**Take-out robot for injection moulding presses**

**Who needs it**
- Moulding shops that run their own 250 to 380 t presses and pay for their own repairs.
- A worker now lifts each moulding and its runner out of the open mould. The robot takes out both and sets them down separately beside the press.

**Targets**
- Lift: 3 kg of moulding and tool, and 0.5 kg of runner, on the same visit.
- Reach: at least 900 mm down and 1400 mm sideways. Along the press, at least 250 mm for the moulding and 100 mm for the runner.
- The sideways set-down place is programmed. Other end positions change only with the mould.
- The moulding is tipped from upright to flat.
- Dry times: at most 2.5 s in the open mould and 10 s for the full cycle.
- With the load raised, no moving part but the customer's tool comes lower than 50 mm above the mounting plane, even while tipping.
- At most 2700 mm long, 1500 mm wide, 1600 mm high and 250 kg.
- A stop must not drop the moulding. Without power or air, nothing raised may fall.
- Wearing parts come from ordinary trade stock and are changed on the press with hand tools.

**It must fit**
- Adapter plate on the press's fixed platen: four M16 bolts from below, 250 × 110 mm apart.
- Single-phase 220 V, 900 W.
- Air at 0.49 MPa, G1/4.
- Press signals to EUROMAP 67, 50 poles.

**Business**
- 300 a year, at a works cost of at most €6,000.
- The maker is a machine builder used to plate, sheet and milling work. Its longest milling table takes 2.5 m.
- Tooling money for the whole product is €30,000.

---

**What the press and the price ask**

The worst case for the structure is the set-down end: the whole moving part far out to the side, with the moulding's arm far out along the press. I estimate 100 kg moving, load included, and 80 kg for the beam with its rails and tray.

Only the sideways set-down place has to be programmed. At €6,000 I therefore buy one servo axis and move everything else by air between adjustable stops. Servos on the lifts would give free heights, but each needs its own motor, reducer, drive and brake, and the brief asks for no free heights.

**A beam that hangs out sideways**

A welded pedestal stands on the adapter plate and carries a traverse beam 2270 mm long, which the 2.5 m table can mill. I choose steel box, 152.4 × 88.9 mm with 9.5 mm walls. With the carriage 835 mm beyond the pedestal, the beam alone sags 981 × 835³ / (3 × 205,000 × 4.0×10⁶) = 0.23 mm. The same section in aluminium would sag three times as much, and the mass limit does not force me to it.

About the foot's front edge the overhang makes roughly 1.8 kN m. Over 274 mm and two bolts that is 3.3 kN each, and the outstretched arms add about 1 kN. Even at grade 4.6 an M16 has a proof load of 35 kN, eight times as much.

The pedestal is laser-cut plate, welded in a jig. Its foot is ground and its top milled afterwards, so weld distortion does not reach the beam. Both rail seats and their shoulders are milled in one set-up, which keeps the two 20 mm rails parallel over 2200 mm.

**The traverse drive**

A motor at the beam's end would need a belt running the full length twice. I put the motor on the carriage, beside its drive in the control box, and clamp an open belt at both ends of the beam. Two 60 mm idlers lift it over a 40-tooth pulley, which moves 200 mm a turn. A 400 W motor at 3000 rpm through 10:1 gives 1 m/s and 1.27 × 10 × 0.95 / 0.0318 = 380 N, or 1130 N for a moment. The controller keeps the 1130 N for braking. Used for speeding up, they would draw over 1200 W, so there it allows 1.4 times the rated torque, or 532 N. 100 kg then reach 1 m/s in 0.19 s instead of 0.09 s.

Near the end of travel the short run of belt takes about 88% of the 1130 N. I tension to about 1000 N so that it never goes slack. That is barely above the 994 N needed, so it must be set with a tension gauge. The pulley shaft then carries up to 1000 + 1000 + 0.76 × 1130 = 2860 N. That decides the size 90 reducer, which is rated for 3250 N.

**Two beams with the arms between them**

Arms hung on the side of a single beam would twist it. I bolt two 50 × 80 mm aluminium beams to the carriage and run both slides across them, on rails 370 mm apart. Cylinders of 25 and 20 mm bore pull the slides with 202 and 129 N. Clamped stops with shock absorbers set the ends and can be moved by hand.

**1000 mm from a 500 mm cylinder**

A single-stage arm must still fill its guide blocks when it is down. At 900 mm of stroke it would stand about 1525 mm high when raised, and its hose arch adds some 225 mm. That breaks the 1600 mm limit. So each arm has two stages. The cylinder moves the middle stage 500 mm, and a belt over two wheels moves the inner stage as far again. The cylinder then runs at only 0.7 m/s for 1.4 m/s at the tool.

The price is that the inner stage weighs double at the rod. I estimate 221 N for the loaded product arm. A 32 mm bore with a 12 mm rod pulls 339 N; a 25 mm bore would pull 202 N and not lift it. Seen at the rod, the arm counts as about 40 kg, so landing costs ½ × 40 × 0.7² + (394 + 221) × 0.02 = 22 J. A 15 J absorber would fail, so the down stop gets a 40 J one.

When a slide stops with its arm lowered, I estimate that the swing puts 125 N m into the upright that guides the arm. The upright is 20 mm thick and stands on four M8 screws. With 10 mm from screw line to edge, that is about 3.1 kN a screw.

**What stays up when the air goes**

Spring-applied pins catch the raised middle stages. They have their own valve, which vents on a stop, on a power cut and below 0.4 MPa; the loaded arm would sink only below 0.32 MPa. Each pin still finds its hole after 5 mm of sinking. Pilot-operated check valves hold the arms at other heights. They sit on the lift cylinders, since from the control box they could not hold an arm whose tube tears. Two thin tubes along each cylinder join their pilots. Only the wrist's check valves are in the box, as a torn tube there can tip the moulding but not drop it. The gripping valves are fed ahead of the dump valve, so a stop releases nothing. Without current they rest on the side that grips.

**Wrist and runner gripper**

A 32 mm cylinder with a 15 mm lever tips the tool plate through 90° with about 339 × 0.015 = 5.1 N m. Two set screws fix the end angles. A bought finger gripper takes the runner. Its 0.7 N m gives 17 N at each jaw, 41 mm below the finger's pin, so each jaw carries a toothed insert. When the air fails, a spring of 0.25 N m in the gripper still gives 6.1 N at each jaw. The inserts, the wrist's clevis pin and the bushes in its link are bought, as these places wear.

**Making 300 a year**

Sheet covers and brackets are cut and bent. The crosswise beams and both arm stages are extrusions. They cost three dies, and then need little more than sawing, one milled rail seat on the beams, and drilling. Small brackets come from standard bar, with drill jigs. Many fit both arms turned over, though the arms are mirror images. Only the beam caps and the nose cap are moulded, in two simple moulds. Rails, cylinders, belts, bearings, valves and absorbers are bought, which suits an owner who repairs the machine himself.

**Lines, assembly and service**

Five cable chains carry the lines: one along the beam, one to each slide and one up each arm. From there the tool's lines go down inside the hollow inner stages.

The order is pedestal, beam, rails and belt, then the carriage with its crosswise beams, their cylinders and stops, and the servo drive. Each arm is built on a bench and lowered between the beams. Box contents, lines and the box's cover follow. In service the drive's shrouds come off forwards. The arm belts lie behind one guard each and slip off once their clamps are undone and the upper wheel is slackened. The lock pins hold only the middle stage, and a raised inner one would fall without its belt. So this job is done beside the press, with the arm down on its stop, the tool taken off, a trestle under the wrist or gripper, and the air shut off.

**Check against the brief**

- Lift 3 kg: met by calculation, 221 of 339 N. Tipping limits the load's centre to about 110 mm in front of the tool plate; the buyers must still be asked whether their mouldings keep to that. On a hard landing the tool may nod for a moment; to be tested. If either fails, the wrist needs a larger cylinder.
- Runner 0.5 kg: grip to be tested, with air and on the gripper's spring alone.
- Reach: met, with 1000 mm down, 1600 mm sideways, and 300 and 125 mm along the press.
- Programmed set-down and tipping: met, by the servo axis over its 1600 mm and the wrist's 90°.
- Times: missed in the mould; the full cycle is to be tested. Down and up take 1.43 s at full speed, which leaves 1.07 s for the rest in the mould. At 0.5 m/s the moulding's slide needs 1.2 s for 300 mm out and back, so it must run faster; its cylinder, absorbers and upright have to be worked out anew. The full cycle adds 3.2 s of traverse and another 1.43 s of lift, before ramps.
- Clearance when raised: met, 71 mm at the lowest point of the tip.
- Size and mass: met, 2421 × 1315 × 1440 mm (1326 mm wide with the switch leads) and a calculated 221 kg.
- Supply: not shown at peak. In steady running the motor and the 24 V supply take 508 W before losses. When speeding up, the motor gives up to 560 W. With efficiencies that I estimate at 75% for the drive and 85% for the 24 V supply, that draws 560 / 0.75 + 108 / 0.85 = 874 W, too near 900 W to rest on estimates. This peak is to be tested, and the 1.4 times torque lowered if it draws too much.
- A stop drops nothing: met by the valve layout as far as releasing goes. Braking at 1130 / 100 = 11.3 m/s² also pulls 3 kg sideways with 34 N, and the tools' hold has to be worked out for that.
- Nothing raised falls without power or air: met for fully raised arms, by the pins. The 221 N bend their 6 mm hardened steel with at most 146 MPa, and it bears over 600. At other heights trapped air holds them, and for how long is to be tested. Missed for a moulding on a suction tool, as it is let go when the air fails. Suction tools need spring-closed fingers too, and the payload that these cost has to be worked out. The gripper's spring holds the runner if the teeth reach a friction of 4.9 / (2 × 6.1) = 0.40, which is to be tested. Whether the tools keep their grip in a power cut is to be tested.
- Platen, air and press connections: met, with four M16 threads 250 × 110 mm apart, G1/4 at the filter and a 50-pole EUROMAP 67 socket.
- Repairs: met for trade stock. Belts, bearings, rails, cylinders and absorbers are bought. So are the jaws' toothed inserts, the wrist's clevis pin and the bushes in its link, which take the wear that would otherwise fall on three parts of my own. Changing everything on the press with hand tools is to be tested.
- Works cost and tooling: not costed, which must be done before release. The single servo axis, the bought units, the shared brackets and the short list of tools, two moulds, three dies and some jigs, serve them.

Two weak spots remain. After a limit switch trips there are 46 mm to the buffer. Stopping 100 kg from 1 m/s with 1130 N takes 44 mm, so reaction time may use up the rest and the buffer takes what is left. Whether it can has to be worked out; if not, the end cams must move inward, and as they trip only 4 mm past the 1600 mm stroke, that must shrink with them. The belt's ends, each held by eight teeth, see about 2 kN at peak and need a pull test.

You will not yet find two changes in the model below. The faster slide and the spring-closed fingers for suction tools must be in before I release it.

design.py (build123d, millimetres) builds the pieces and their assembly, and ends with product, the parts list, where each made piece names the folder of its shop programs. Its other words: bodies: what moves as one, the first standing still; joins: how the copies of a body hold; joints: a tree, each at 0 in the pose drawn; stops: copies that meet at the end of a range; loops: pins that close a linkage; couples: gears, screws, belts and cables; cables: drawn only; order: each copy with the way it comes from, and how far; show: about six seconds of the product at work; stands: false if it is held, hung or bolted down; mounted: what a wall, door or bench holds; slings: cloth or cord fast to two bodies; yearly: how many are made in a year; spec: the ratings, loads, sizes and flows of such a product; drives: what moves each axis; tools: tool points with their payload; unit: two parts of one bought reducer or screw. Part 1 of 5:

FILE: design.py
"""Traversing take-out robot for injection moulding presses: servo traverse, telescopic product arm and runner arm."""
import math
from dataclasses import dataclass

from build123d import *

UP, DOWN, RIGHT, LEFT, BACK, FRONT = (0, 0, 1), (0, 0, -1), (1, 0, 0), (-1, 0, 0), (0, 1, 0), (0, -1, 0)

# ISO metric threads and ISO 4762 heads
PITCH = {3: 0.5, 4: 0.7, 5: 0.8, 6: 1, 8: 1.25, 10: 1.5, 16: 2}
CLEAR = {3: 3.4, 4: 4.5, 5: 5.5, 6: 6.6, 8: 9, 10: 11}
HEAD = {3: 5.5, 4: 7, 5: 8.5, 6: 10, 8: 13, 10: 16}
KEY = {3: 2.5, 4: 3, 5: 4, 6: 5, 8: 6, 10: 8}
LEAD_IN, PRESS, TOOTHED = 0.5, 0.012, 0.5
MILL_R = 5  # inside corners of milled pieces
PLATE, THICK_PLATE = 12.7, 15.88
DOWEL, DOWEL_L = 8, 20
DIAMOND_LAND, DIAMOND_WAIST, DIAMOND_L = 1.6, 6, 9  # the second pin of each pair is relieved
DIAMOND_SHANK, DIAMOND_HEAD = DOWEL + 0.02, DOWEL - 0.01  # p6 and g6

# Pedestal
PEDESTAL_STOCK = 19.05  # once the pedestal is welded, its foot is ground and its top milled
FOOT_L, FOOT_W, FOOT_T = 310, 160, 18.6
FOOT_THREAD, FOOT_PITCH, FOOT_SHIFT = 16, (250, 110), 6  # four M16, bolted from below through the adapter plate of the press's platen
PEDESTAL_W, CHEEK_T, BELLY_T, BELLY_INSET = 146, 7.94, 4.76, 3
BEAM_Z, TOP_T, TOP_X, TOP_W = 345, 17, (-125, 715), 150
TOP_Z = BEAM_Z - TOP_T
HEEL, TOE, THROAT, NOSE, NAPE = (-150, FOOT_T), (153, FOOT_T), (206, 186), (710, 281), (-100, TOP_Z)
THROAT_R, NOSE_R = 65, 46
HAND_HOLE = (190, 80)  # in the back, for the torch and for cleaning
BEAM_BOLTS = [(x, y) for x in (-40, 180, 400, 620) for y in (-24, 24)]
BEAM_DOWELS = [(70, 0), (510, 0)]
INLET_X, INLET_Z, INLET_L, INLET_W, INLET_T = 85, 270, 360, 76, 2.66  # shelf for plugs and air filter
INLET_SCREWS = [(x, 28) for x in (-150, 150)]
INLET_PORTS = {"air": (-155, 22.5), "pendant": (90, 20.5), "mains": (130, 20.5), "earth": (160, 4.5)}
TUBE_DUCT_X, TUBE_DUCT = -84, (30, 13)  # the air tube rises here; the filter's inlet faces the free end
PRESS_X, PRESS_FLANGE, PRESS_SCREWS, PRESS_CUT = 10, (102, 57, 4), (92, 42), (74, 48)  # 50 poles, EUROMAP 67
INLET_Y, PEDESTAL_EARTH = 42, (282, 290)
AIR_PORT = (13.157, 11, 1.337)  # G1/4: diameter, depth and pitch

# Traverse beam
LENGTH, BEAM_L, BEAM_X = 2421, 2270, 750
BEAM_W, TUBE_H, TUBE_T, BEAM_R = 152.4, 88.9, 9.53, 12
SKIM, RAIL_STEP = 1.5, 1.5  # milled off the beam's top and underside; each rail lies a step lower, against a datum shoulder
BEAM_H, BEAM_T = TUBE_H - 2 * SKIM, TUBE_T - SKIM
BEAM_TOP = BEAM_Z + BEAM_H
RAIL_Z = BEAM_TOP - RAIL_STEP
STROKE, OVERRUN, LIMIT = (-40, 1560), 50, 4
TRAVERSE = (STROKE[0] - OVERRUN, STROKE[1] + OVERRUN)  # from buffer to buffer
GAUGE, TRAVERSE_RAIL_L = 100, 2200
CAP_T, CAP_LAP, CAP_SLANT, CAP_R, CAP_PLAY, CAP_DRAFT = 2.8, 53, 24, 8, 0.3, 1
CAP_L, CAP_CORNER = (LENGTH - BEAM_L) / 2, 8
CAP_PANEL, CAP_PANEL_DEEP, CAP_PANEL_DRAFT = (112, 50, 8), 2, 3  # sunk into the end face
CAP_SCREWS = [(-26, 68), (-26, 22)]  # from the beam's end and underside
CAP_PAD, CAP_PAD_DRAFT = [(-34, 10), (42, 13)], 0.55  # inside, under each screw: x and width at its ends
ANCHOR_X, ANCHOR_L, ANCHOR_W, ANCHOR_H, ANCHOR_SCREW_Y = 1090, 31.75, 54, 44.45, 16  # from the beam's middle
BUFFER_D, BUFFER_L, BUFFER_Z, BUFFER_THREAD = 25, 30, 35, 8
SHOE_GAP, SHOE_END, SHOE_L, SHOE_W, SHOE_H, TENSION_Z = 14, 34, 78, 50.8, 19.05, 9.6  # each shoe takes up 8 of belt and gives 6
SHOE_CLAMP_L, SHOE_SCREWS = 40, [(x, y) for x in (-11, 11) for y in (-20.5, 20.5)]  # eight teeth
SWITCH_X, SWITCH_LANE, SWITCH_GAP, CAM_W = 110, 22, 1, 9.525  # the carriage's switches pass over cams on the beam
END_CAM_L, END_CAM_H, END_CAM_SCREWS = 50, 6.35, (-15, 15)  # a limit stays tripped up to the buffer
ZONE_X, ZONE_L, ZONE_H, ZONE_SCREWS = 1215, 1000, 3, (-480, -240, 0, 240, 480)  # clear of the press; too low for the home switch
TRAY_X, TRAY_Z, TRAY_W, TRAY_LIP, TRAY_WALL, TRAY_T = (730, 1830), 296, 84, 27, 90, 1.9
TRAY_SCREWS, TRAY_SCREW_Z = [775 + 250 * k for k in range(5)], 372


@dataclass(frozen=True)
class Guide:
    """A profile rail and its block, to ISO 12090."""
    size: int
    rail_h: float
    waist: float
    screw: int
    hole: float
    head: float
    sink: float
    height: float
    gap: float
    width: float
    length: float
    steel: float
    pattern: tuple
    deep: float


G15 = Guide(15, 15, 11, 4, 4.5, 7.5, 5.3, 28, 4.3, 34, 61.4, 39.4, (26, 26), 5)
G20 = Guide(20, 17.5, 14.6, 5, 6, 9.5, 8.5, 30, 4.6, 44, 77.5, 50.5, (36, 32), 6)
RAIL_PITCH = 60


@dataclass(frozen=True)
class Belt:
    """An HTD belt: back and land from the pitch line, tooth depth, half widths at root and tip."""
    pitch: float
    width: float
    back: float
    land: float
    tooth: float
    root: float
    tip: float

    def radius(self, teeth):
        return teeth * self.pitch / (2 * math.pi)


TRAVERSE_BELT, ARM_BELT = Belt(5, 30, 1.2, 0.6, 2, 1.6, 0.9), Belt(5, 15, 1.2, 0.6, 2, 1.6, 0.9)  # 5M bends backward round an idler of 60

# Carriage and traverse drive
CAR_X, CAR_HALF, CAR_Y, CAR_T = -10, 210, (-80, 85), 15  # ground on both faces
CAR_Z = RAIL_Z + G20.height
CAR_BLOCK_X, CAR_WINDOW, CAR_TAB = 135, (102, -62), (115, 175, 150)
BELT_Z, BELT_TEETH, PULLEY_TEETH, RATIO = BEAM_TOP + 10.2, 416, 40, 10
PULLEY_R, PULLEY_Z, PULLEY_W = TRAVERSE_BELT.radius(PULLEY_TEETH), 608, 35
IDLER_D, IDLER_RIM, IDLER_W, IDLER_FLANGE = 60, 66, 35, 2
IDLER_X, IDLER_Z = PULLEY_R + TRAVERSE_BELT.back + IDLER_D / 2, BELT_Z + TRAVERSE_BELT.back + IDLER_D / 2
IDLER_BEARING, IDLER_BORE = (10, 30, 9), 26  # 6200
IDLER_SPACER_D, IDLER_SPACER_BORE, IDLER_SPACER_NOSE = 22.225, 10.2, (16, 2)  # the foot spreads the belt's pull on the drive bracket
IDLER_GROOVE, WHEEL_GROOVE = (31.4, 1.3), (23, 1.1)  # for DIN 472 circlips 30 and 22
DRIVE_Y, DRIVE_HALF, DRIVE_HEAD, DRIVE_LOW = 20, 99, 50, BEAM_TOP + 10
DRIVE_FOOT_L, DRIVE_FOOT_SCREWS, DRIVE_FOOT_IN = 184, (-66, -24, 24, 66), 32
SHROUD_POST_L, SHROUD_POST_X, SHROUD_NOTCH = 45, 86, (34, 4)
SHROUD_Y = DRIVE_Y - SHROUD_POST_L
SHROUDS = {"Lower": (DRIVE_LOW, 74, 64), "Upper": (DRIVE_LOW + 76, 34, 17)}  # foot, height, screws
BLOCK_RELIEF = (6, 22)  # where bracket and shroud pass the rear blocks
REDUCER_PILOT, REDUCER_PCD, REDUCER_FLANGE, REDUCER_D, REDUCER_L, ADAPTER_L = 80, 100, (90, 8), 86, 60, 30  # frame 90: its bearings carry the belt's pull
OUTPUT_D, OUTPUT_L, OUTPUT_COLLAR, PILOT_L, KEY_W, KEY_L = 22, 48, 12, 10, 6, 32
MOTOR_W, MOTOR_L, MOTOR_PCD, MOTOR_PILOT, SHAFT = 60, 102, 70, 50, 14
SWITCHES = [(SWITCH_X, -SWITCH_LANE, END_CAM_H), (-SWITCH_X, -SWITCH_LANE, END_CAM_H),  # outboard and inboard limit
            (-SWITCH_X, SWITCH_LANE, END_CAM_H), (SWITCH_X, SWITCH_LANE, ZONE_H)]  # home, and outside the press
END_CAMS = [(CAR_X + x + trip + math.copysign(END_CAM_L / 2, x), y) for (x, y, _), trip in zip(SWITCHES, (STROKE[1] + LIMIT, STROKE[0] - LIMIT, STROKE[0]))]

# Crosswise frame
FRAME_Z, FRAME_W, FRAME_H, FRAME_Y, FRAME_X = CAR_Z + CAR_T, 50, 80, (-1025, 225), 185
FRAME_TOP = FRAME_Z + FRAME_H
FRAME_VOID, SLOT_Z = (28, 58), (22, 58)
SLOT_MOUTH, SLOT_LIP, SLOT_W, SLOT_DEEP = 8.2, 3, 14, 8.5  # slot 8
FRAME_BOLT_Y, FRAME_DOWEL_Y = (-62, 0, 62), (-31, 31)
FRAME_PORTS = [(x, z) for x in (-12, 12) for z in (6.5, FRAME_H - 6.5)]
CROSS_RAIL_L, CROSS_RAIL_Y = 920, -546
GROOVE_W, GROOVE_END, GROOVE_R = 16, -76, 7  # the rail's milled seat; it lies against one wall
CROSS_RAIL_Z = FRAME_TOP - RAIL_STEP
WIDTH, NOSE_T, NOSE_KNEE, NOSE_RAKE, NOSE_DRAFT = 1315, 3, 40, 30, 1
NOSE_W, NOSE_H = 2 * CAR_HALF + 8, FRAME_H + 8
NOSE_SCREWS, NOSE_RIBS = [(x, 20) for x in (-130, 130)], [-150 + 50 * k for k in range(7)]
NOSE_CORNER, NOSE_BLEND, FLUTE_R, FLUTE_DEEP = 9, 6, 12, 3
CROSS_TRAY_Y, CROSS_TRAY_Z, CROSS_TRAY_W, CROSS_TRAY_SCREWS = (-930, 0), 517, 118, (-880, -600, -320, -40)
CROSS_SWITCH_Y, CROSS_SWITCH_GAP = (-893, -716, -575, -387, -202), 1.2  # each end is reported within the last few millimetres
CYLINDER_Z, CYLINDER_OFF, ANGLE, ANGLE_T, ANGLE_H = FRAME_Z + SLOT_Z[0], 28, 50.8, 6.35, 38
ANGLE_SCREWS, LUG_W, LUG_L, LUG_SCREW_Y = (22, 41), 19.05, 31.75, 8
STOP_W, STOP_L, STOP_SINK, STOP_GAP, STOP_SCREW_Y = 25.4, 38.1, 8, 10, 11
STOP_TONGUE, SLOT_BAR_L = (SLOT_MOUTH - 0.1, 2.5), 36  # the tongue lies in the slot's mouth, and takes the blow's twist
STRIKER, STRIKER_SCREW_Y, STRIKER_PLAY, REAR_STOP_DROP, REAR_STOP_GAP = (19.05, 25, 28.575), 7, 1.5, 13, 18
NOSE_THREAD = 22


@dataclass(frozen=True)
class Absorber:
    """A hydraulic shock absorber; at the end of its stroke the cap lands on the body's nose, which is the dead stop."""
    d: int
    length: float
    cap: tuple
    stroke: int
    joules: int


ABSORBER, DOWN_ABSORBER = Absorber(14, 90, (12, 8), 12, 15), Absorber(20, 115, (18, 14), 20, 40)  # the loaded product arm comes down with 22 J


# Control box
BOX_Y, BOX_TOP, BOX_BEVEL, BOX_T, COVER_T, FLOOR_T = (-82, 230), 860, (45, 68), 1.9, 1.52, 4.76
NOSE_L = FRAME_Y[0] - (BOX_Y[1] - WIDTH)
BOX_Z = FRAME_TOP + FLOOR_T
BOX_FOOT, BOX_FLANGE, BOX_FOOT_Y, BOX_SCREW_Z, BOX_SCREW_IN = 36, 22, (-40, 75, 190), (610, 755), 14
BUTTON, LAMP, SMALL_PLUG, PANEL_HOLE, BUTTON_DEEP = (-35, 748), (-33, 604), (31, 603), 22.5, 62
PLUGS, PLUG_D = [(31, z) for z in (758, 731, 704, 677)] + [(-38, z) for z in (704, 677)], 16
FAN, FAN_W, FAN_PITCH, RESISTOR, RESISTOR_PITCH = (150, 680), 80, 71.5, (74, 790), 172
LONG_DUCT, SHORT_DUCT = (96, 11), (56, 11)  # slots that pass one row of cables and no finger
OUTLET_Y, OUTLET_Z = 3, (679, 701)
DUCT_R, GROMMET_T, GROMMET_LIPS, CLINCH_HOLE = 5, 3, (0.8, 2), 5.4
UNITS = {"Controller": ((-104, 140), (60, 130, 170)), "Power supply": ((92, 140), (30, 129, 97)),  # place, size
         "Valve manifold": ((142, 90), (46, 180, 66)), "Contactor": ((5, -52), (45, 26, 75)), "Ejector": ((135, -48), (24, 34, 55)),
         "Circuit breaker": ((-57, 150), (18, 85, 70)), "Safety relay": ((70, 14), (23, 75, 100)), "Dump valve": ((100, 14), (26, 70, 60)),
         "Lock valve": ((-35, -52), (18, 26, 50))}
VALVES = {name: 22 * k - 77 for k, name in enumerate(("vacuum", "Product grip", "Runner grip", "Product crosswise", "Runner crosswise",
                                                      "Product lift", "Runner lift", "flip"))}
CHECKED, CHECK_BLOCK, CHECK_SCREW_X = ("flip",), (46, 19, 16), 19  # the lifts have their check valves on the cylinders
UNIT_TAB, EARTH_AT = 11, (-53, 68)
BOARD_AT, BOARD_SIZE, BOARD_T, STANDOFF = (-114, -8), (120, 136), 1.6, 10
BOARD_HOLES = [(x, y) for x in (-55, 55) for y in (-63, 0, 63)]
BOARD_PLUGS = {"switches": (-29, 61), "slides": (11, 61), "supply": (41, 61), "ribbon": (-14, 26), "press": (-36, -38), "motion": (6, -38), "dump": (41, -38),
               "press stop": (-33, -50), "button": (7, -50), "grips": (40, -50), "pendant": (-26, -62), "safety": (18, -62)}
FLOOR_DUCTS = [((54, 128), LONG_DUCT[::-1]), ((78, -46), SHORT_DUCT)]

# Arms: x along the traverse, v from the inner stage away from the lift cylinder
ARM_X, HALF_STROKE, ARM_RAIL_L = -15, 500, 760
INNER_W, INNER_D, INNER_T, INNER_R = 40, 32, 6, 5.5
MIDDLE_W, MIDDLE_D, MIDDLE_VOID, MIDDLE_PORT_X = 56, 25, (36, 13), 23
MIDDLE_V = -INNER_D / 2 - G15.height - MIDDLE_D / 2
MIDDLE_Z, ARM_RAIL_Z = 402, 790
INNER_BLOCK_Z, OUTER_BLOCK_Z = (445, 590), (472, 594)
UPRIGHT_V = MIDDLE_V - MIDDLE_D / 2 - G15.height
UPRIGHT_X, SHOULDER_X, SHOULDER_SCREWS, UPRIGHT_TOP = (-26, 41), (-65, 80), (-56, -41, 56, 71), 640
UPRIGHT_T, UPRIGHT_SINK, SHOULDER_THREAD = 20, 4, 8  # the shoulders carry the lowered arm's swing into the slide
SLIDE_Z, SLIDE_X, SLIDE_T = CROSS_RAIL_Z + G15.height, (-205, 236), 14  # faced on both sides
SLIDE_TOP = SLIDE_Z + SLIDE_T
SHELF_TOP, SHELF_SCREWS = 440, (-18, 6, 30)
LIFT_AT, UP_STOP_AT, UP_SWITCH_AT = (60, -76), (-50, -96), (-50, -28)
LIFT_NOSE, BLOCK_SINK, UP_TARGET = 24, 6.5, 5
LOCK_X, LOCK_Z, LOCK_STROKE, LOCK_THREAD, LOCK_SCREW_V = -40, 458, 10, 16, 13
LOCK_HOLE, LOCK_RISE = 12, 2  # the pin still finds its hole when the stage has sunk by 5
DOWN_STOP_Z, STOP_BLOCK, STOP_BLOCK_DROP = 615, (38.1, 40, 25.4), 48
DOWN_STOP_AT = (-(MIDDLE_W + STOP_BLOCK[0]) / 2, -80)
DEPTH_PITCH, DEPTH_HOLES, DEPTH_TAIL = 20, 17, 17  # sets the tool's stroke between 440 and 1000
WHEEL_TEETH, WHEEL_X, WHEEL_V, WHEEL_IN, WHEEL_W = 22, 55.5, -24, 38, 19
WHEEL_R = ARM_BELT.radius(WHEEL_TEETH)
WHEEL_BEARING, WHEEL_SPACER_D = (8, 22, 7), 11.112  # 608
POST_X, POST_W, POST_H, POST_SCREW_V, POST_GAP = 30, 31.75, 50, 9.5, 4
POST_TOE, POST_FOOT, POST_JACK_X = 72, 14, 12  # the foot reaches under the wheel, so its screws pull in the belt's plane
CLAMP_L, CLAMP_T, CLAMP_END, CLAMP_SCREWS = 40, 6.35, 72, [(x, z) for x in (44, 67) for z in (-12, 12)]
FIXED_CLAMP_Z, FIXED_CLAMP_X, MOVING_CLAMP_Z = 530, (30, 39.5), 1070
GUARD_X, GUARD_V, GUARD_SCREW_V = 77, (-53, 7), (-36, -10)
CREST_H, CREST_LAP, CREST_T, CREST_CHAIN, CREST_RIB, CREST_SCREWS = 165, 44, 1.9, 30, 11, (8, 36)
MAST_T, MAST_W, MAST_TOP, MAST_FOOT, MAST_SCREWS = 4.76, 50, 760, 40, 15
BRIDGE_Y, BRIDGE_DROP, BRIDGE_SCREW_Z = (-25, 60), 45, 698


@dataclass(frozen=True)
class Chain:
    """A cable chain: outside height and width, bend radius, link pitch."""
    height: float
    width: float
    radius: float
    link: float


ARM_CHAIN, CROSS_CHAIN = Chain(25, 35, 68, 30.5), Chain(28, 52, 90, 35)
TRAVERSE_CHAIN = Chain(28, 58, (CAR_Z - TRAY_Z - TRAY_T - 28) / 2, 35)
CHAIN_WALL, CHAIN_SCREW, CHAIN_SCREW_IN, CHAIN_NUT = 1.5, 9, 12, (28, 3, 8)  # a nut plate's width, thickness and handle
TRAVERSE_CHAIN_Y, TRAVERSE_CHAIN_X = 121, (760, 1025, 120)  # fixed end, bend, moving end
ARM_CHAIN_X, ARM_CHAIN_Z, CROSS_CHAIN_END = INNER_W / 2 - ARM_CHAIN.height / 2, 725, 50
MAST_X = ARM_CHAIN_X - 2 * ARM_CHAIN.radius - ARM_CHAIN.height / 2
CROSS_CHAIN_Z = CROSS_TRAY_Z + CROSS_CHAIN.height / 2 + CROSS_CHAIN.radius
BRIDGE_Z = CROSS_CHAIN_Z + CROSS_CHAIN.radius + CROSS_CHAIN.height / 2


@dataclass(frozen=True)
class Arm:
    name: str
    side: int  # the runner arm is the product arm's mirror image
    y: float
    stroke: tuple
    middle_l: float
    inner: tuple
    slide_v: tuple
    block_v: tuple
    lug: tuple  # the beam that its crosswise cylinder lies on, and the lug's v
    chain_top: float
    cross_chain: tuple  # x, bend, fixed end
    stop_screw: int
    strikers: tuple  # their v; they are the flags of the slide switches, and the rearmost of the runner arm meets its stop

    @property
    def top(self):
        return MIDDLE_Z + self.middle_l

    def at(self, x, v, z):
        return (ARM_X + x, self.y + self.side * v, z)

    def way(self, direction):
        return (direction[0], self.side * direction[1], direction[2])

    def lay(self, z0, z1):
        """The place of a piece that both arms share: on the runner arm it is turned over."""
        return Location(self.at(0, 0, z0)) if self.side > 0 else Location(self.at(0, 0, z1), (180, 0, 0))


PRODUCT = Arm("Product", 1, -823, (0, 300), 820, (344, 1210), (-152, 37), (-121, -11), (1, -12), 1435, (-250, -815, -640), 70, (-61,))
RUNNER = Arm("Runner", -1, -203, (-125, 0), 780, (288, 1170), (-117, 62), (-80, 30), (-1, 42), 1342, (-305, -450, -400), 50, (8.5, 49.5))
ARMS = (PRODUCT, RUNNER)

# Wrist
SOCKET, SOCKET_FLOOR, SOCKET_SCREW_Z, FLANGE_SCREWS = (72, 46, 44), 10, (18, 34), [(x, v) for x in (-30, 30) for v in (-14, 14)]
SOCKET_Z = PRODUCT.inner[0] - SOCKET_FLOOR
FLANGE, FLANGE_TAB, FLANGE_TAB_W, COUPLING_X, COUPLING_V = (78, 52, 9.53), 46, 38, 9, 35
FLIP_BODY, FLIP_PATTERN, FLIP_ROD, FLIP_NECK = (48, 45, 120), 34, 12, 6
FLIP_TOP = SOCKET_Z - FLANGE[2]
FLIP_Z = FLIP_TOP - FLIP_BODY[2]
PIVOT_V, PIVOT_Z, PIVOT_D, CRANK, CLEVIS_L, CLEVIS_W = 14, 132, 10, 15, 14, 22
PIN_HEAD, PIN_TIP, PIN_PLAY, CLIP_GROOVE = (14, 3), 3.5, 0.03, (8, 1.1)  # groove for a DIN 6799 clip 8
CLEVIS_Z = FLIP_Z - FLIP_NECK - CLEVIS_L
LINK_L, LINK_T, LINK_R, LINK_SLOT = math.hypot(CLEVIS_Z - PIVOT_Z - CRANK, PIVOT_V - CRANK), 10, 8.5, 10.4
LINK_PIN_D, LINK_PIN_L, LINK_EYE, CRANK_SEAT = DOWEL + 0.01, 45, DOWEL + 0.05, DOWEL - 0.02  # hardened dowels, m6: they run in the link's bushes, and one is pressed into the block
LINK_BUSH_D = 10
YOKE_W, YOKE_PLAY, YOKE_LAP, YOKE_LOW, YOKE_WEB, YOKE_R = 64.8, 0.04, 28, 16, (14.5, 22.5), 10  # the web's faces lie so far behind the pivot
WRIST_SCREW_Z, WRIST_SCREW_V = FLIP_Z + 10, 8
FLIP_HEEL, FLIP_STOPS = 11.5, [(14.5, 10), (-14.5, -10)]  # set screws in the web meet the block's flats at 0 and 90 degrees
FLIP_W, FLIP_FACE, FLIP_WEB, FLIP_SCREWS = 47.6, 44, 14, [(x, z) for x in (-15, 15) for z in (-12, 12)]
TOOL, TOOL_TONGUE, TOOL_PATTERN = (94, 56, 9.53), (36, 26), (76, 38)  # four M6 for the suction tool
TUBE_EXIT_Z, TUBE_EXIT_D = 395, 25

# Runner gripper
PLUG_H, PLUG_BASE, PLUG_SCREW_Z, GRIPPER_SCREW_X = 32, 10, (9, 23), 8.5
GRIPPER, FINGER_V, FINGER_W, FINGER_L, OPEN = (28, 42, 66), 7, 10, 26, 25
GRIPPER_Z = RUNNER.inner[0] - PLUG_BASE - GRIPPER[2]
FINGER_Z = GRIPPER_Z + 6
JAW_W, JAW_T, JAW_Z, JAW_TIP, JAW_SCREW_Z = 20, 4, (170, 206), 14, (202, 196)
JAW_PLAY, TOOTH_PITCH, TOOTH_DEEP = 0.1, 3, 1.3  # crossed V grooves leave points that bite a sprue of any size
JAW_INSERT, INSERT_PROUD = (10, 10), 1.5  # diameter and length; it stands out of the jaw's face
RUNNER_EXIT_Z = 345


def spots(length, pitch=RAIL_PITCH, end=15):
    """Evenly spaced places about the middle of a length."""
    count = int((length - 2 * end) // pitch) + 1
    return [(k - (count - 1) / 2) * pitch for k in range(count)]


def grid(a, b):
    return [(i * a / 2, j * b / 2) for i in (-1, 1) for j in (-1, 1)]


def facing(point, way, x_dir=None):
    return Plane(point, x_dir=x_dir, z_dir=way).location


def block(xs, ys, zs, mode=Mode.ADD):
    with Locations((sum(xs) / 2, sum(ys) / 2, sum(zs) / 2)):
        Box(abs(xs[1] - xs[0]), abs(ys[1] - ys[0]), abs(zs[1] - zs[0]), mode=mode)


def both(width, middle=0):
    return (middle - width / 2, middle + width / 2)


def rounds(points, way, d, length, mode=Mode.ADD):
    with Locations(*[facing(p, way) for p in points]):
        Cylinder(d / 2, length, align=(Align.CENTER, Align.CENTER, Align.MIN), mode=mode)


def holes(points, way, d, depth):
    rounds(points, way, d, depth, Mode.SUBTRACT)


def tapped(points, way, m, depth):
    """Blind threads, drilled four pitches deeper."""
    holes(points, way, m, depth)
    holes(points, way, round(m - PITCH[m], 1), depth + 4 * PITCH[m])


def sunk(points, way, m, depth, sink):
    """Clearance holes with a counterbore for a cap screw."""
    holes(points, way, CLEAR[m], depth)
    holes(points, way, HEAD[m] + 1, sink)


def seats(points, way, d, depth, lead=LEAD_IN):
    """Reamed or bored holes with a lead-in, or countersunk ones."""
    holes(points, way, d, depth)
    with Locations(*[facing(p, way) for p in points]):
        Cone(d / 2 + lead, d / 2, lead, align=(Align.CENTER, Align.CENTER, Align.MIN), mode=Mode.SUBTRACT)


def shape(*corners):
    """A face through corners (x, y) or (x, y, radius)."""
    ends, edges = [], []
    for k, corner in enumerate(corners):
        here = Vector(corner[:2])
        a, b = ((Vector(c[:2]) - here).normalized() for c in (corners[k - 1], corners[(k + 1) % len(corners)]))
        radius, half = corner[2] if len(corner) > 2 else 0, math.radians(a.get_angle(b)) / 2
        reach = radius / math.tan(half)
        ends.append((here + a * reach, here + (a + b).normalized() * radius * (1 / math.sin(half) - 1), here + b * reach))
    for (start, middle, end), (following, _, _) in zip(ends, ends[1:] + ends[:1]):
        if (end - start).length > 1e-6:
            edges.append(Edge.make_three_point_arc(start, middle, end))
        if (following - end).length > 1e-6:
            edges.append(Edge.make_line(end, following))
    return Face(Wire(edges))


def beside(path, distance):
    """The path moved to its left."""
    ways = [(Vector(b[:2]) - Vector(a[:2])).normalized() for a, b in zip(path, path[1:])]
    lefts = [Vector(-w.Y, w.X) for w in ways]
    moved = [Vector(p[:2]) + (m + n) * (distance / (1 + m.dot(n))) for p, m, n in zip(path, lefts[:1] + lefts, lefts + lefts[-1:])]
    return [(p.X, p.Y) for p in moved]


def bent(path, thickness, radii=None):
    """The section of a bent sheet that lies to the left of the path; inside radii of one thickness unless given."""
    radii = radii or [thickness] * (len(path) - 2)
    turns = [(Vector(b) - Vector(a)).cross(Vector(c) - Vector(b)).Z > 0 for a, b, c in zip(path, path[1:], path[2:])]
    near = [0, *(r + thickness * left for r, left in zip(radii, turns)), 0]
    far = [0, *(r + thickness * (not left) for r, left in zip(radii, turns)), 0]
    return shape(*[(*p, r) for p, r in zip(path, near)], *[(*p, r) for p, r in zip(beside(path, thickness), far)][::-1])


def along(face, plane, span, mode=Mode.ADD):
    """Extrudes a face drawn on a plane between two heights above it."""
    extrude(plane.offset(min(span)) * face, amount=abs(span[1] - span[0]), dir=plane.z_dir, mode=mode)


def slab(xs, ys, radius):
    return shape(*[(x, y, radius) for x, y in ((xs[0], ys[0]), (xs[1], ys[0]), (xs[1], ys[1]), (xs[0], ys[1]))])


# ---- Pedestal: laser-cut plates, MAG welded in a jig

def make_foot_plate():
    with BuildPart() as foot:
        with BuildSketch():
            RectangleRounded(FOOT_L, FOOT_W, 6)
            with Locations((FOOT_SHIFT, 0)), GridLocations(*FOOT_PITCH, 2, 2):
                Circle(FOOT_THREAD / 2, mode=Mode.SUBTRACT)
        extrude(amount=FOOT_T)
    return foot.part


def make_front_cheek():
    with BuildPart() as plate:
        along(shape(HEEL, TOE, (*THROAT, THROAT_R), (*NOSE, NOSE_R), (NOSE[0], TOP_Z), NAPE), Plane.XY, (0, CHEEK_T))
    return plate.part


def make_rear_cheek():
    with BuildPart() as plate:
        add(make_front_cheek())
        holes([(INLET_X + x, INLET_Z + z, 0) for x, z in INLET_SCREWS], UP, 6, CHEEK_T)
        holes([(*PEDESTAL_EARTH, 0)], UP, 4, CHEEK_T)
    return plate.part


def make_belly_plate():
    path = beside([TOE, THROAT, NOSE, (NOSE[0], TOP_Z)], BELLY_INSET)
    rise = (Vector(THROAT) - Vector(TOE)).normalized()
    start = Vector(path[0]) + rise * ((FOOT_T - path[0][1]) / rise.Y)
    with BuildPart() as belly:
        section = bent([(start.X, start.Y), *path[1:]], BELLY_T, [THROAT_R + BELLY_INSET, NOSE_R - BELLY_INSET - BELLY_T])
        along(section, Plane.XZ, both(PEDESTAL_W - 2 * CHEEK_T))
    return belly.part


BACK_LEAN = math.atan2(NAPE[0] - HEEL[0], NAPE[1] - HEEL[1])
BACK_L = (TOP_Z - FOOT_T - CHEEK_T * math.sin(BACK_LEAN)) / math.cos(BACK_LEAN)


def make_back_plate():
    with BuildPart() as back:
        with BuildSketch():
            Rectangle(BACK_L, PEDESTAL_W - 2 * CHEEK_T)
            SlotOverall(*HAND_HOLE, mode=Mode.SUBTRACT)
        extrude(amount=CHEEK_T)
    return back.part


def make_top_plate():
    with BuildPart() as top:
        along(slab(TOP_X, both(TOP_W), 6), Plane.XY, (0, TOP_T))
        holes([(x, y, TOP_T) for x, y in BEAM_BOLTS], DOWN, 10, TOP_T)
        seats([(x, y, TOP_T) for x, y in BEAM_DOWELS], DOWN, DOWEL, TOP_T)
    return top.part


def make_inlet_shelf():
    with BuildPart() as shelf:
        along(bent([(0, 42), (0, 0), (INLET_W, 0)], INLET_T), Plane.YZ, both(INLET_L))
        holes([(x, 0, z) for x, z in INLET_SCREWS], BACK, CLEAR[6], INLET_T)
        for x, d in INLET_PORTS.values():
            holes([(x, INLET_Y, 0)], UP, d, INLET_T)
        along(duct_outline(TUBE_DUCT, (TUBE_DUCT_X, INLET_Y)), Plane.XY, (0, INLET_T), Mode.SUBTRACT)
        along(slab(both(PRESS_CUT[0], PRESS_X), both(PRESS_CUT[1], INLET_Y), 3), Plane.XY, (0, INLET_T), Mode.SUBTRACT)
        holes([(PRESS_X + x, INLET_Y + y, 0) for x, y in grid(*PRESS_SCREWS)], UP, CLEAR[4], INLET_T)
    return shelf.part


# ---- Traverse beam

LAND_W = GAUGE - G20.size


def make_traverse_beam():
    with BuildPart() as beam:
        with BuildSketch(Plane.YZ):
            with Locations((0, BEAM_H / 2)):
                RectangleRounded(BEAM_W, TUBE_H, BEAM_R)
                RectangleRounded(BEAM_W - 2 * TUBE_T, TUBE_H - 2 * TUBE_T, BEAM_R - TUBE_T, mode=Mode.SUBTRACT)
        extrude(amount=BEAM_L / 2, both=True)
        block(both(BEAM_L), both(BEAM_W), (0, BEAM_H), Mode.INTERSECT)
        for side in (-1, 1):
            block(both(BEAM_L), (side * LAND_W / 2, side * BEAM_W / 2), (BEAM_H - RAIL_STEP, BEAM_H), Mode.SUBTRACT)
        holes([(x, y, BEAM_H) for x in spots(TRAVERSE_RAIL_L) for y in both(GAUGE)], DOWN, G20.screw, BEAM_T)
        holes([(x - BEAM_X, y, BEAM_H) for x, y in BEAM_BOLTS], DOWN, 18, BEAM_T)  # for the key
        holes([(x - BEAM_X, y, 0) for x, y in BEAM_BOLTS], UP, CLEAR[10], BEAM_T)
        seats([(x - BEAM_X, y, 0) for x, y in BEAM_DOWELS], UP, DOWEL + 0.03, BEAM_T)
        holes([(x + u - BEAM_X, y, BEAM_H) for x, y in END_CAMS for u in END_CAM_SCREWS], DOWN, 3, BEAM_T)
        holes([(ZONE_X + x - BEAM_X, SWITCH_LANE, BEAM_H) for x in ZONE_SCREWS], DOWN, 3, BEAM_T)
        holes([(x, y, BEAM_H) for x, y in grid(2 * ANCHOR_X + ANCHOR_L, 2 * ANCHOR_SCREW_Y)], DOWN, 8, BEAM_T)
        holes([(x - BEAM_X, BEAM_W / 2, TRAY_SCREW_Z - BEAM_Z) for x in TRAY_SCREWS], FRONT, 6, TUBE_T)
        for side in (-1, 1):
            holes([(end * (BEAM_L / 2 + x), side * BEAM_W / 2, z) for end in (-1, 1) for x, z in CAP_SCREWS], (0, -side, 0), 4, TUBE_T)
    return beam.part


def switch_cam(length, height, screws):
    with BuildPart() as cam:
        block(both(length), both(CAM_W), (0, height))
        seats([(x, 0, height) for x in screws], DOWN, CLEAR[3], height, 1.7)
    return cam.part


def make_zone_cam():
    return switch_cam(ZONE_L, ZONE_H, ZONE_SCREWS)


def make_end_cam():
    return switch_cam(END_CAM_L, END_CAM_H, END_CAM_SCREWS)


def beam_cap_panel(face, wall):
    """The sunk panel in the cap's end face, or with a wall the boss that it makes inside."""
    with BuildPart() as panel:
        with BuildSketch(Plane.YZ.offset(CAP_L + 4)):
            with Locations((0, BEAM_H / 2)):
                RectangleRounded(CAP_PANEL[0] + 2 * wall, CAP_PANEL[1] + 2 * wall, CAP_PANEL[2] + wall)
        extrude(amount=-CAP_SLANT - 12, taper=CAP_PANEL_DRAFT)
        split(bisect_by=face.offset(-CAP_PANEL_DEEP), keep=Keep.TOP)
    return panel.part


def beam_cap_body(wall, past=0.0):
    """The cap's outside, or with a wall the room in it; x = 0 at the beam's end, z = 0 at its underside."""
    grow, slope = CAP_PLAY + CAP_T - wall, math.tan(math.radians(CAP_DRAFT))
    with BuildPart() as body:
        for x in (-CAP_LAP - past, CAP_L + 8):
            with BuildSketch(Plane.YZ.offset(x)):
                with Locations((0, BEAM_H / 2)):
                    RectangleRounded(BEAM_W + 2 * (grow - x * slope), BEAM_H + 2 * (grow - x * slope), CAP_CORNER + CAP_T - wall - x * slope)
        loft(ruled=True)
        lean = math.atan2(CAP_SLANT, BEAM_H)
        face = Plane((CAP_L + 2 - wall / math.cos(lean), 0, BEAM_H), z_dir=(math.cos(lean), 0, -math.sin(lean)))
        split(bisect_by=face, keep=Keep.BOTTOM)
        fillet(body.faces().filter_by(face).sort_by(Axis.X)[-1].edges(), CAP_R - wall)
        add(beam_cap_panel(face, wall), mode=Mode.SUBTRACT)
    return body.part


def cap_side(x):
    return BEAM_W / 2 + CAP_PLAY + CAP_T - x * math.tan(math.radians(CAP_DRAFT))


def beam_cap_mouth():
    """The open top, where the rails and the anchor stand on the beam."""
    with BuildPart() as mouth:
        along(shape((-CAP_LAP - 9, -66), (-6, -64, 6), (-6, 64, 6), (-CAP_LAP - 9, 66)), Plane.XY, (BEAM_H - 2, BEAM_H + 9))
    return mouth.part


def beam_cap_moulding():
    with BuildPart() as cap:
        add(beam_cap_body(0))
        add(beam_cap_body(CAP_T, 1), mode=Mode.SUBTRACT)
        add(beam_cap_mouth(), mode=Mode.SUBTRACT)
        for side in (-1, 1):
            for _, z in CAP_SCREWS:
                for x, width in CAP_PAD:
                    with BuildSketch(Plane.YZ.offset(x)):
                        with Locations((side * (BEAM_W / 2 + 1 - x * math.tan(math.radians(CAP_PAD_DRAFT))), z)):
                            Rectangle(2, width)
                loft(ruled=True)
    return cap.part


def make_beam_cap():
    with BuildPart() as cap:
        add(beam_cap_moulding())
        for side in (-1, 1):
            holes([(x, side * (cap_side(x) + 1), z) for x, z in CAP_SCREWS], (0, -side, 0), CLEAR[4], CAP_T + 2)
    return cap.part


def make_belt_anchor():
    with BuildPart() as anchor:
        block((0, ANCHOR_L), both(ANCHOR_W), (0, ANCHOR_H))
        sunk([(ANCHOR_L / 2, y, ANCHOR_H) for y in both(2 * ANCHOR_SCREW_Y)], DOWN, 8, ANCHOR_H, 9)
        holes([(0, 0, TENSION_Z), (0, 0, BUFFER_Z)], RIGHT, CLEAR[8], ANCHOR_L)
    return anchor.part


BELT_BACK = BELT_Z + TRAVERSE_BELT.back - BEAM_TOP
SHOE_CLAMP_X = BELT_TEETH * TRAVERSE_BELT.pitch / 2 - SHOE_CLAMP_L / 2 - (ANCHOR_X - SHOE_GAP)


def make_belt_shoe():
    with BuildPart() as shoe:
        along(shape((0, 0), (0, SHOE_H), (-SHOE_L, SHOE_H), (-SHOE_L, BELT_BACK), (-SHOE_END, BELT_BACK), (-SHOE_END, 0)), Plane.XZ, both(SHOE_W))
        tapped([(0, 0, TENSION_Z)], LEFT, 8, 24)
        holes([(SHOE_CLAMP_X + x, y, SHOE_H) for x, y in SHOE_SCREWS], DOWN, CLEAR[5], SHOE_H - BELT_BACK)
    return shoe.part


def make_chain_tray():
    """The origin lies on the beam's rear face, at the tray's underside."""
    with BuildPart() as tray:
        along(bent([(0, TRAY_WALL), (0, 0), (TRAY_W, 0), (TRAY_W, TRAY_LIP)], TRAY_T), Plane.YZ, (0, TRAY_X[1] - TRAY_X[0]))
        holes([(x - TRAY_X[0], 0, TRAY_SCREW_Z - TRAY_Z) for x in TRAY_SCREWS], BACK, CLEAR[6], TRAY_T)
        holes([(TRAVERSE_CHAIN_X[0] + CHAIN_SCREW_IN - TRAY_X[0], y, 0) for y in both(2 * CHAIN_SCREW, TRAVERSE_CHAIN_Y - BEAM_W / 2)], UP, CLEAR[4], TRAY_T)
    return tray.part


# ---- Carriage

CAR_BLOCKS = grid(2 * CAR_BLOCK_X, GAUGE)
CAR_BLOCK_SCREWS = [(x + a, y + b) for x, y in CAR_BLOCKS for a, b in grid(*G20.pattern)]
CAR_CHAIN_SCREWS = [(TRAVERSE_CHAIN_X[2] + CHAIN_SCREW_IN - CAR_X, y) for y in both(2 * CHAIN_SCREW, TRAVERSE_CHAIN_Y)]


def make_carriage_plate():
    half, (front, rear), (tab0, tab1, tab) = CAR_HALF, CAR_Y, CAR_TAB
    with BuildPart() as plate:
        along(shape((-half, front, 4), (half, front, 4), (half, rear, 4), (tab1, rear, 6), (tab1, tab, 4), (tab0, tab, 4), (tab0, rear, 6), (-half, rear, 4)), Plane.XY, (0, CAR_T))
        along(slab(both(2 * CAR_WINDOW[0]), (CAR_WINDOW[1], DRIVE_Y + PLATE + 2), 2), Plane.XY, (0, CAR_T), Mode.SUBTRACT)
        holes([(x, y, CAR_T) for x, y in CAR_BLOCK_SCREWS], DOWN, CLEAR[5], CAR_T)
        holes([(x, y, CAR_T) for x in both(2 * FRAME_X) for y in FRAME_BOLT_Y], DOWN, CLEAR[8], CAR_T)
        seats([(x, y, CAR_T) for x in both(2 * FRAME_X) for y in FRAME_DOWEL_Y], DOWN, DOWEL, CAR_T)
        holes([(x, DRIVE_Y + PLATE + DRIVE_FOOT_IN, CAR_T) for x in DRIVE_FOOT_SCREWS], DOWN, 10, CAR_T)
        holes([(x, y, CAR_T) for x, y, _ in SWITCHES], DOWN, 8, CAR_T)
        holes([(x, y, CAR_T) for x, y in CAR_CHAIN_SCREWS], DOWN, CLEAR[4], CAR_T)
    return plate.part


REDUCER_SCREWS = grid(REDUCER_PCD / math.sqrt(2), REDUCER_PCD / math.sqrt(2))


def make_drive_bracket():
    """Lies flat, with the face that bears the reducer at z = 0; y = 0 on the carriage plate."""
    low, axis, shoulder = DRIVE_LOW - FRAME_Z, PULLEY_Z - FRAME_Z, FRAME_H - 1
    narrow, step = DRIVE_HALF - BLOCK_RELIEF[0], low + BLOCK_RELIEF[1]
    half = [(narrow, low, 2), (narrow, step, 1.5), (DRIVE_HALF, step, 1.5), (DRIVE_HALF, shoulder, 2), (DRIVE_HEAD, shoulder, 3), (DRIVE_HEAD, axis + DRIVE_HEAD, 12)]
    with BuildPart() as bracket:
        along(shape(*half, *[(-x, *rest) for x, *rest in half[::-1]]), Plane.XY, (0, PLATE))
        holes([(0, axis, PLATE)], DOWN, REDUCER_PILOT, PLATE)
        holes([(x, axis + y, PLATE) for x, y in REDUCER_SCREWS], DOWN, 6, PLATE)
        holes([(x, IDLER_Z - FRAME_Z, PLATE) for x in both(2 * IDLER_X)], DOWN, 10, PLATE)
        holes([(x, DRIVE_FOOT_IN, PLATE) for x in DRIVE_FOOT_SCREWS], DOWN, 8, PLATE)
        holes([(x, z + rise - FRAME_Z, PLATE) for z, _, rise in SHROUDS.values() for x in both(2 * SHROUD_POST_X)], DOWN, 5, PLATE)
    return bracket.part


def angle_section():
    return shape((0, 0), (ANGLE, 0), (ANGLE, ANGLE_T), (ANGLE_T, ANGLE_T), (ANGLE_T, ANGLE), (0, ANGLE))


def make_drive_foot():
    with BuildPart() as foot:
        along(angle_section(), Plane.YZ, both(DRIVE_FOOT_L))
        holes([(x, DRIVE_FOOT_IN, 0) for x in DRIVE_FOOT_SCREWS], UP, CLEAR[10], ANGLE_T)
        holes([(x, 0, DRIVE_FOOT_IN) for x in DRIVE_FOOT_SCREWS], BACK, CLEAR[8], ANGLE_T)
    return foot.part


def drive_shroud(name):
    """Keeps fingers from the idlers. The upper one comes off forward; then the lower one can be lifted out."""
    _, height, rise = SHROUDS[name]
    x, (front, rear) = DRIVE_HALF + COVER_T, (SHROUD_Y - COVER_T, DRIVE_Y + PLATE)
    with BuildPart() as shroud:
        along(bent([(-x, rear), (-x, front), (x, front), (x, rear)], COVER_T), Plane.XY, (0, height))
        holes([(u, front, rise) for u in both(2 * SHROUD_POST_X)], BACK, CLEAR[5], COVER_T)
    return shroud.part


def make_lower_shroud():
    width, rear = 2 * (DRIVE_HALF + COVER_T), DRIVE_Y + PLATE
    with BuildPart() as shroud:
        add(drive_shroud("Lower"))
        block(both(width), both(SHROUD_NOTCH[0]), (0, SHROUD_NOTCH[1]), Mode.SUBTRACT)  # for the belt
        block(both(width), (rear - BLOCK_RELIEF[0], rear), (0, BLOCK_RELIEF[1]), Mode.SUBTRACT)
    return shroud.part


def make_upper_shroud():
    return drive_shroud("Upper")


def make_belt_idler():
    """Two 6200 bearings go in from +z, and lie between the shoulder and a circlip."""
    with BuildPart() as idler:
        rim, tread, end, face = IDLER_RIM / 2, IDLER_D / 2, IDLER_W / 2, IDLER_W / 2 - IDLER_FLANGE
        bore, seat, shoulder = IDLER_BORE / 2, (IDLER_BEARING[1] - PRESS) / 2, -IDLER_BEARING[2]
        revolve(Plane.XZ * shape((bore, -end), (rim, -end), (rim, -face), (tread, -face), (tread, face), (rim, face), (rim, end), (seat + LEAD_IN, end),
                                 (seat, end - LEAD_IN), (seat, shoulder), (bore, shoulder)), Axis.Z)
        holes([(0, 0, -shoulder)], UP, *IDLER_GROOVE)
    return idler.part


def sleeve(bore, outside, length):
    with BuildPart() as ring:
        rounds([(0, 0, 0)], UP, outside, length)
        holes([(0, 0, 0)], UP, bore, length)
    return ring.part


def make_idler_spacer():
    """Its foot stands on the drive bracket at z = 0; its nose bears on the bearing's inner ring alone."""
    (nose_d, nose), length = IDLER_SPACER_NOSE, DRIVE_Y - IDLER_BEARING[2]
    with BuildPart() as spacer:
        rounds([(0, 0, 0)], UP, IDLER_SPACER_D, length - nose)
        rounds([(0, 0, length - nose)], UP, nose_d, nose)
        holes([(0, 0, 0)], UP, IDLER_SPACER_BORE, length)
    return spacer.part


def make_wheel_spacer():
    return sleeve(8.2, WHEEL_SPACER_D, WHEEL_X - WHEEL_BEARING[2] - POST_X - PLATE)


# ---- Crosswise frame

def frame_section():
    """Outline and void of the crosswise extrusion, with two T-slots in each side."""
    w, side = FRAME_W / 2, []
    for z in SLOT_Z:
        slot = [(w, -SLOT_MOUTH / 2), (w - SLOT_LIP, -SLOT_MOUTH / 2), (w - SLOT_LIP, -SLOT_W / 2), (w - SLOT_DEEP, -SLOT_W / 2)]
        side += [(x, z + u, 0.5) for x, u in slot] + [(x, z - u, 0.5) for x, u in slot[::-1]]
    side = [(w, 0, 2), *side, (w, FRAME_H, 2)]
    return shape(*side, *[(-x, z, r) for x, z, r in side[::-1]]), slab(both(FRAME_VOID[0]), both(FRAME_VOID[1], FRAME_H / 2 + 1), 3)


def rail_groove():
    return slab((-G15.size / 2, GROOVE_W - G15.size / 2), (FRAME_Y[0] - 2 * GROOVE_R, GROOVE_END), GROOVE_R)


def make_crosswise_beam():
    """Runs along y, with y = 0 over the traverse beam's middle."""
    outline, void = frame_section()
    floor, roof = (FRAME_H - FRAME_VOID[1]) / 2 + 1, (FRAME_H - FRAME_VOID[1]) / 2 - 1
    with BuildPart() as beam:
        along(outline, Plane.XZ, [-y for y in FRAME_Y])
        along(void, Plane.XZ, [-y for y in FRAME_Y], Mode.SUBTRACT)
        along(rail_groove(), Plane.XY, (FRAME_H - RAIL_STEP, FRAME_H), Mode.SUBTRACT)
        holes([(0, CROSS_RAIL_Y + y, FRAME_H) for y in spots(CROSS_RAIL_L, end=30)], DOWN, G15.screw, roof)
        holes([(0, y, FRAME_H) for y in BOX_FOOT_Y], DOWN, 5, roof)
        holes([(0, y, 0) for y in FRAME_BOLT_Y], UP, 8, floor)
        seats([(0, y, 0) for y in FRAME_DOWEL_Y], UP, DOWEL + 0.03, floor)
        tapped([(x, FRAME_Y[0], z) for x, z in FRAME_PORTS], BACK, 5, 14)
    return beam.part


TIE_T = 6.35
TIE_SCREWS = [(side * FRAME_X + x, z - FRAME_H / 2) for side in (-1, 1) for x, z in FRAME_PORTS]


def make_tie_plate():
    with BuildPart() as tie:
        along(slab(both(2 * CAR_HALF - 2), both(FRAME_H - 0.4), 5), Plane.XY, (0, TIE_T))
        along(slab(both(200), both(36), 17), Plane.XY, (0, TIE_T), Mode.SUBTRACT)
        holes([(x, y, TIE_T) for x, y in TIE_SCREWS], DOWN, CLEAR[5], TIE_T)
        holes([(x, y, TIE_T) for x, y in NOSE_SCREWS], DOWN, 4, TIE_T)
    return tie.part


def nose_cap_body(wall, past=0.0):
    """The nose cap's outside, or with a wall the room in it; its rim lies on z = 0, and y is up."""
    slope = math.tan(math.radians(NOSE_DRAFT))
    with BuildPart() as body:
        for z in (-past, NOSE_L - wall):
            with BuildSketch(Plane.XY.offset(z)):
                RectangleRounded(NOSE_W - 2 * (wall + z * slope), NOSE_H - 2 * (wall + z * slope), NOSE_CORNER - wall - z * slope)
        loft(ruled=True)
        split(bisect_by=nose_rake().offset(-wall), keep=Keep.BOTTOM)
        fillet([edge for edge in body.edges() if edge.bounding_box().min.Z > 1], NOSE_BLEND - wall)
        with Locations(*[nose_rake().location * Pos(x, -NOSE_KNEE / 2, FLUTE_R - FLUTE_DEEP) * Rot(90, 0, 0) for x in NOSE_RIBS]):
            Cylinder(FLUTE_R + wall, 2 * NOSE_KNEE + NOSE_RAKE, mode=Mode.SUBTRACT)
    return body.part


def nose_rake():
    return Plane((0, NOSE_KNEE - NOSE_H / 2, NOSE_L), x_dir=RIGHT, z_dir=(0, -NOSE_RAKE, NOSE_KNEE))


def nose_cap_hollows():
    """The screws' wells, which pins in the mould's cavity form."""
    with BuildPart() as hollows:
        with Locations(*[(x, y, TIE_T + NOSE_T) for x, y in NOSE_SCREWS]):
            Cone(4.5, 5.5, NOSE_L, align=(Align.CENTER, Align.CENTER, Align.MIN))
        rounds([(x, y, TIE_T) for x, y in NOSE_SCREWS], UP, CLEAR[4], NOSE_T)
    return hollows.part


def nose_cap_bosses():
    with BuildPart() as bosses:
        with Locations(*[(x, y, TIE_T) for x, y in NOSE_SCREWS]):
            Cone(6.6, 7.5, NOSE_L - TIE_T - 1, align=(Align.CENTER, Align.CENTER, Align.MIN))
    return bosses.part


def make_nose_cap():
    with BuildPart() as cap:
        add(nose_cap_body(0))
        add(nose_cap_body(NOSE_T, 1), mode=Mode.SUBTRACT)
        add(nose_cap_bosses())
        add(nose_cap_hollows(), mode=Mode.SUBTRACT)
    return cap.part


def make_crosswise_tray():
    """The origin lies on the far beam's outer face, at the top of the tray's floor."""
    x0 = CAR_X - CAR_HALF
    with BuildPart() as tray:
        along(bent([(0, -32), (0, 0), (-CROSS_TRAY_W, 0), (-CROSS_TRAY_W, 22)], TRAY_T), Plane.XZ, [-y for y in CROSS_TRAY_Y])
        holes([(0, y, FRAME_Z + SLOT_Z[0] - CROSS_TRAY_Z) for y in CROSS_TRAY_SCREWS], LEFT, CLEAR[6], TRAY_T)
        holes([(x - x0, arm.cross_chain[2] - CHAIN_SCREW_IN, 0) for arm in ARMS for x in both(2 * CHAIN_SCREW, arm.cross_chain[0])], DOWN, CLEAR[4], TRAY_T)
    return tray.part


def make_cylinder_bracket():
    with BuildPart() as bracket:
        along(angle_section(), Plane.XY, both(ANGLE_H))
        holes([(CYLINDER_OFF, 0, 0)], BACK, NOSE_THREAD + 0.5, ANGLE_T)
        holes([(0, y, 0) for y in ANGLE_SCREWS], RIGHT, CLEAR[6], ANGLE_T)
    return bracket.part


def rod_lug(arm):
    """Hangs from z = 0."""
    with BuildPart() as lug:
        block(both(LUG_W), both(LUG_L), (CYLINDER_Z - SLIDE_Z - 12, 0))
        holes([(0, LUG_L / 2, CYLINDER_Z - SLIDE_Z)], FRONT, CROSSES[arm.name].tip[0], LUG_L)
        tapped([(0, y, 0) for y in both(2 * LUG_SCREW_Y)], DOWN, 6, 14)
    return lug.part


def make_product_rod_lug():
    return rod_lug(PRODUCT)


def make_runner_rod_lug():
    return rod_lug(RUNNER)

STOP_RISE, REAR_STOP_RISE = (z - FRAME_Z - SLOT_Z[1] for z in (SLIDE_Z + SLIDE_T / 2, SLIDE_Z - REAR_STOP_DROP))


def stop_block(rise):
    """Keyed into the beam's upper slot, which lies at z = 0, and clamped there."""
    with BuildPart() as stop:
        block((0, STOP_W), both(STOP_L), (-10, rise + 12))
        block((-STOP_TONGUE[1], 0), both(STOP_L), both(STOP_TONGUE[0]))
        holes([(STOP_W / 2, STOP_L / 2, rise)], FRONT, ABSORBER.d, STOP_L)
        sunk([(STOP_W, y, 0) for y in both(2 * STOP_SCREW_Y)], LEFT, 6, STOP_W + STOP_TONGUE[1], STOP_SINK)
    return stop.part


def make_crosswise_stop():
    return stop_block(STOP_RISE)


def make_rear_stop():
    """Stands outside the near beam, low enough for the runner slide to pass over it."""
    return stop_block(REAR_STOP_RISE)


def make_striker():
    """Hangs from z = 0, under a slide's outboard edge."""
    w, length, h = STRIKER
    with BuildPart() as striker:
        block(both(w), both(length), (-h, 0))
        tapped([(0, y, 0) for y in both(2 * STRIKER_SCREW_Y)], DOWN, 5, 13)
    return striker.part


# ---- Control box

BOX_PATH = [(BOX_Y[1], FRAME_TOP), (BOX_Y[1], BOX_TOP - BOX_BEVEL[1]), (BOX_Y[1] - BOX_BEVEL[0], BOX_TOP),
            (BOX_Y[0] + BOX_BEVEL[0], BOX_TOP), (BOX_Y[0], BOX_TOP - BOX_BEVEL[1]), (BOX_Y[0], FRAME_TOP)]
BOX_INSIDE = (BOX_Y[0] + COVER_T, BOX_Y[1] - COVER_T)


def duct_outline(size, middle=(0, 0), grow=GROMMET_T):
    """A way for cables, with room for its grommet all round."""
    return slab(*(both(s + 2 * grow, m) for s, m in zip(size, middle)), DUCT_R + grow)


def unit_screws(name):
    (x, y), (_, length, _) = UNITS[name]
    return [(x, y + end * (length + UNIT_TAB) / 2) for end in (-1, 1)]
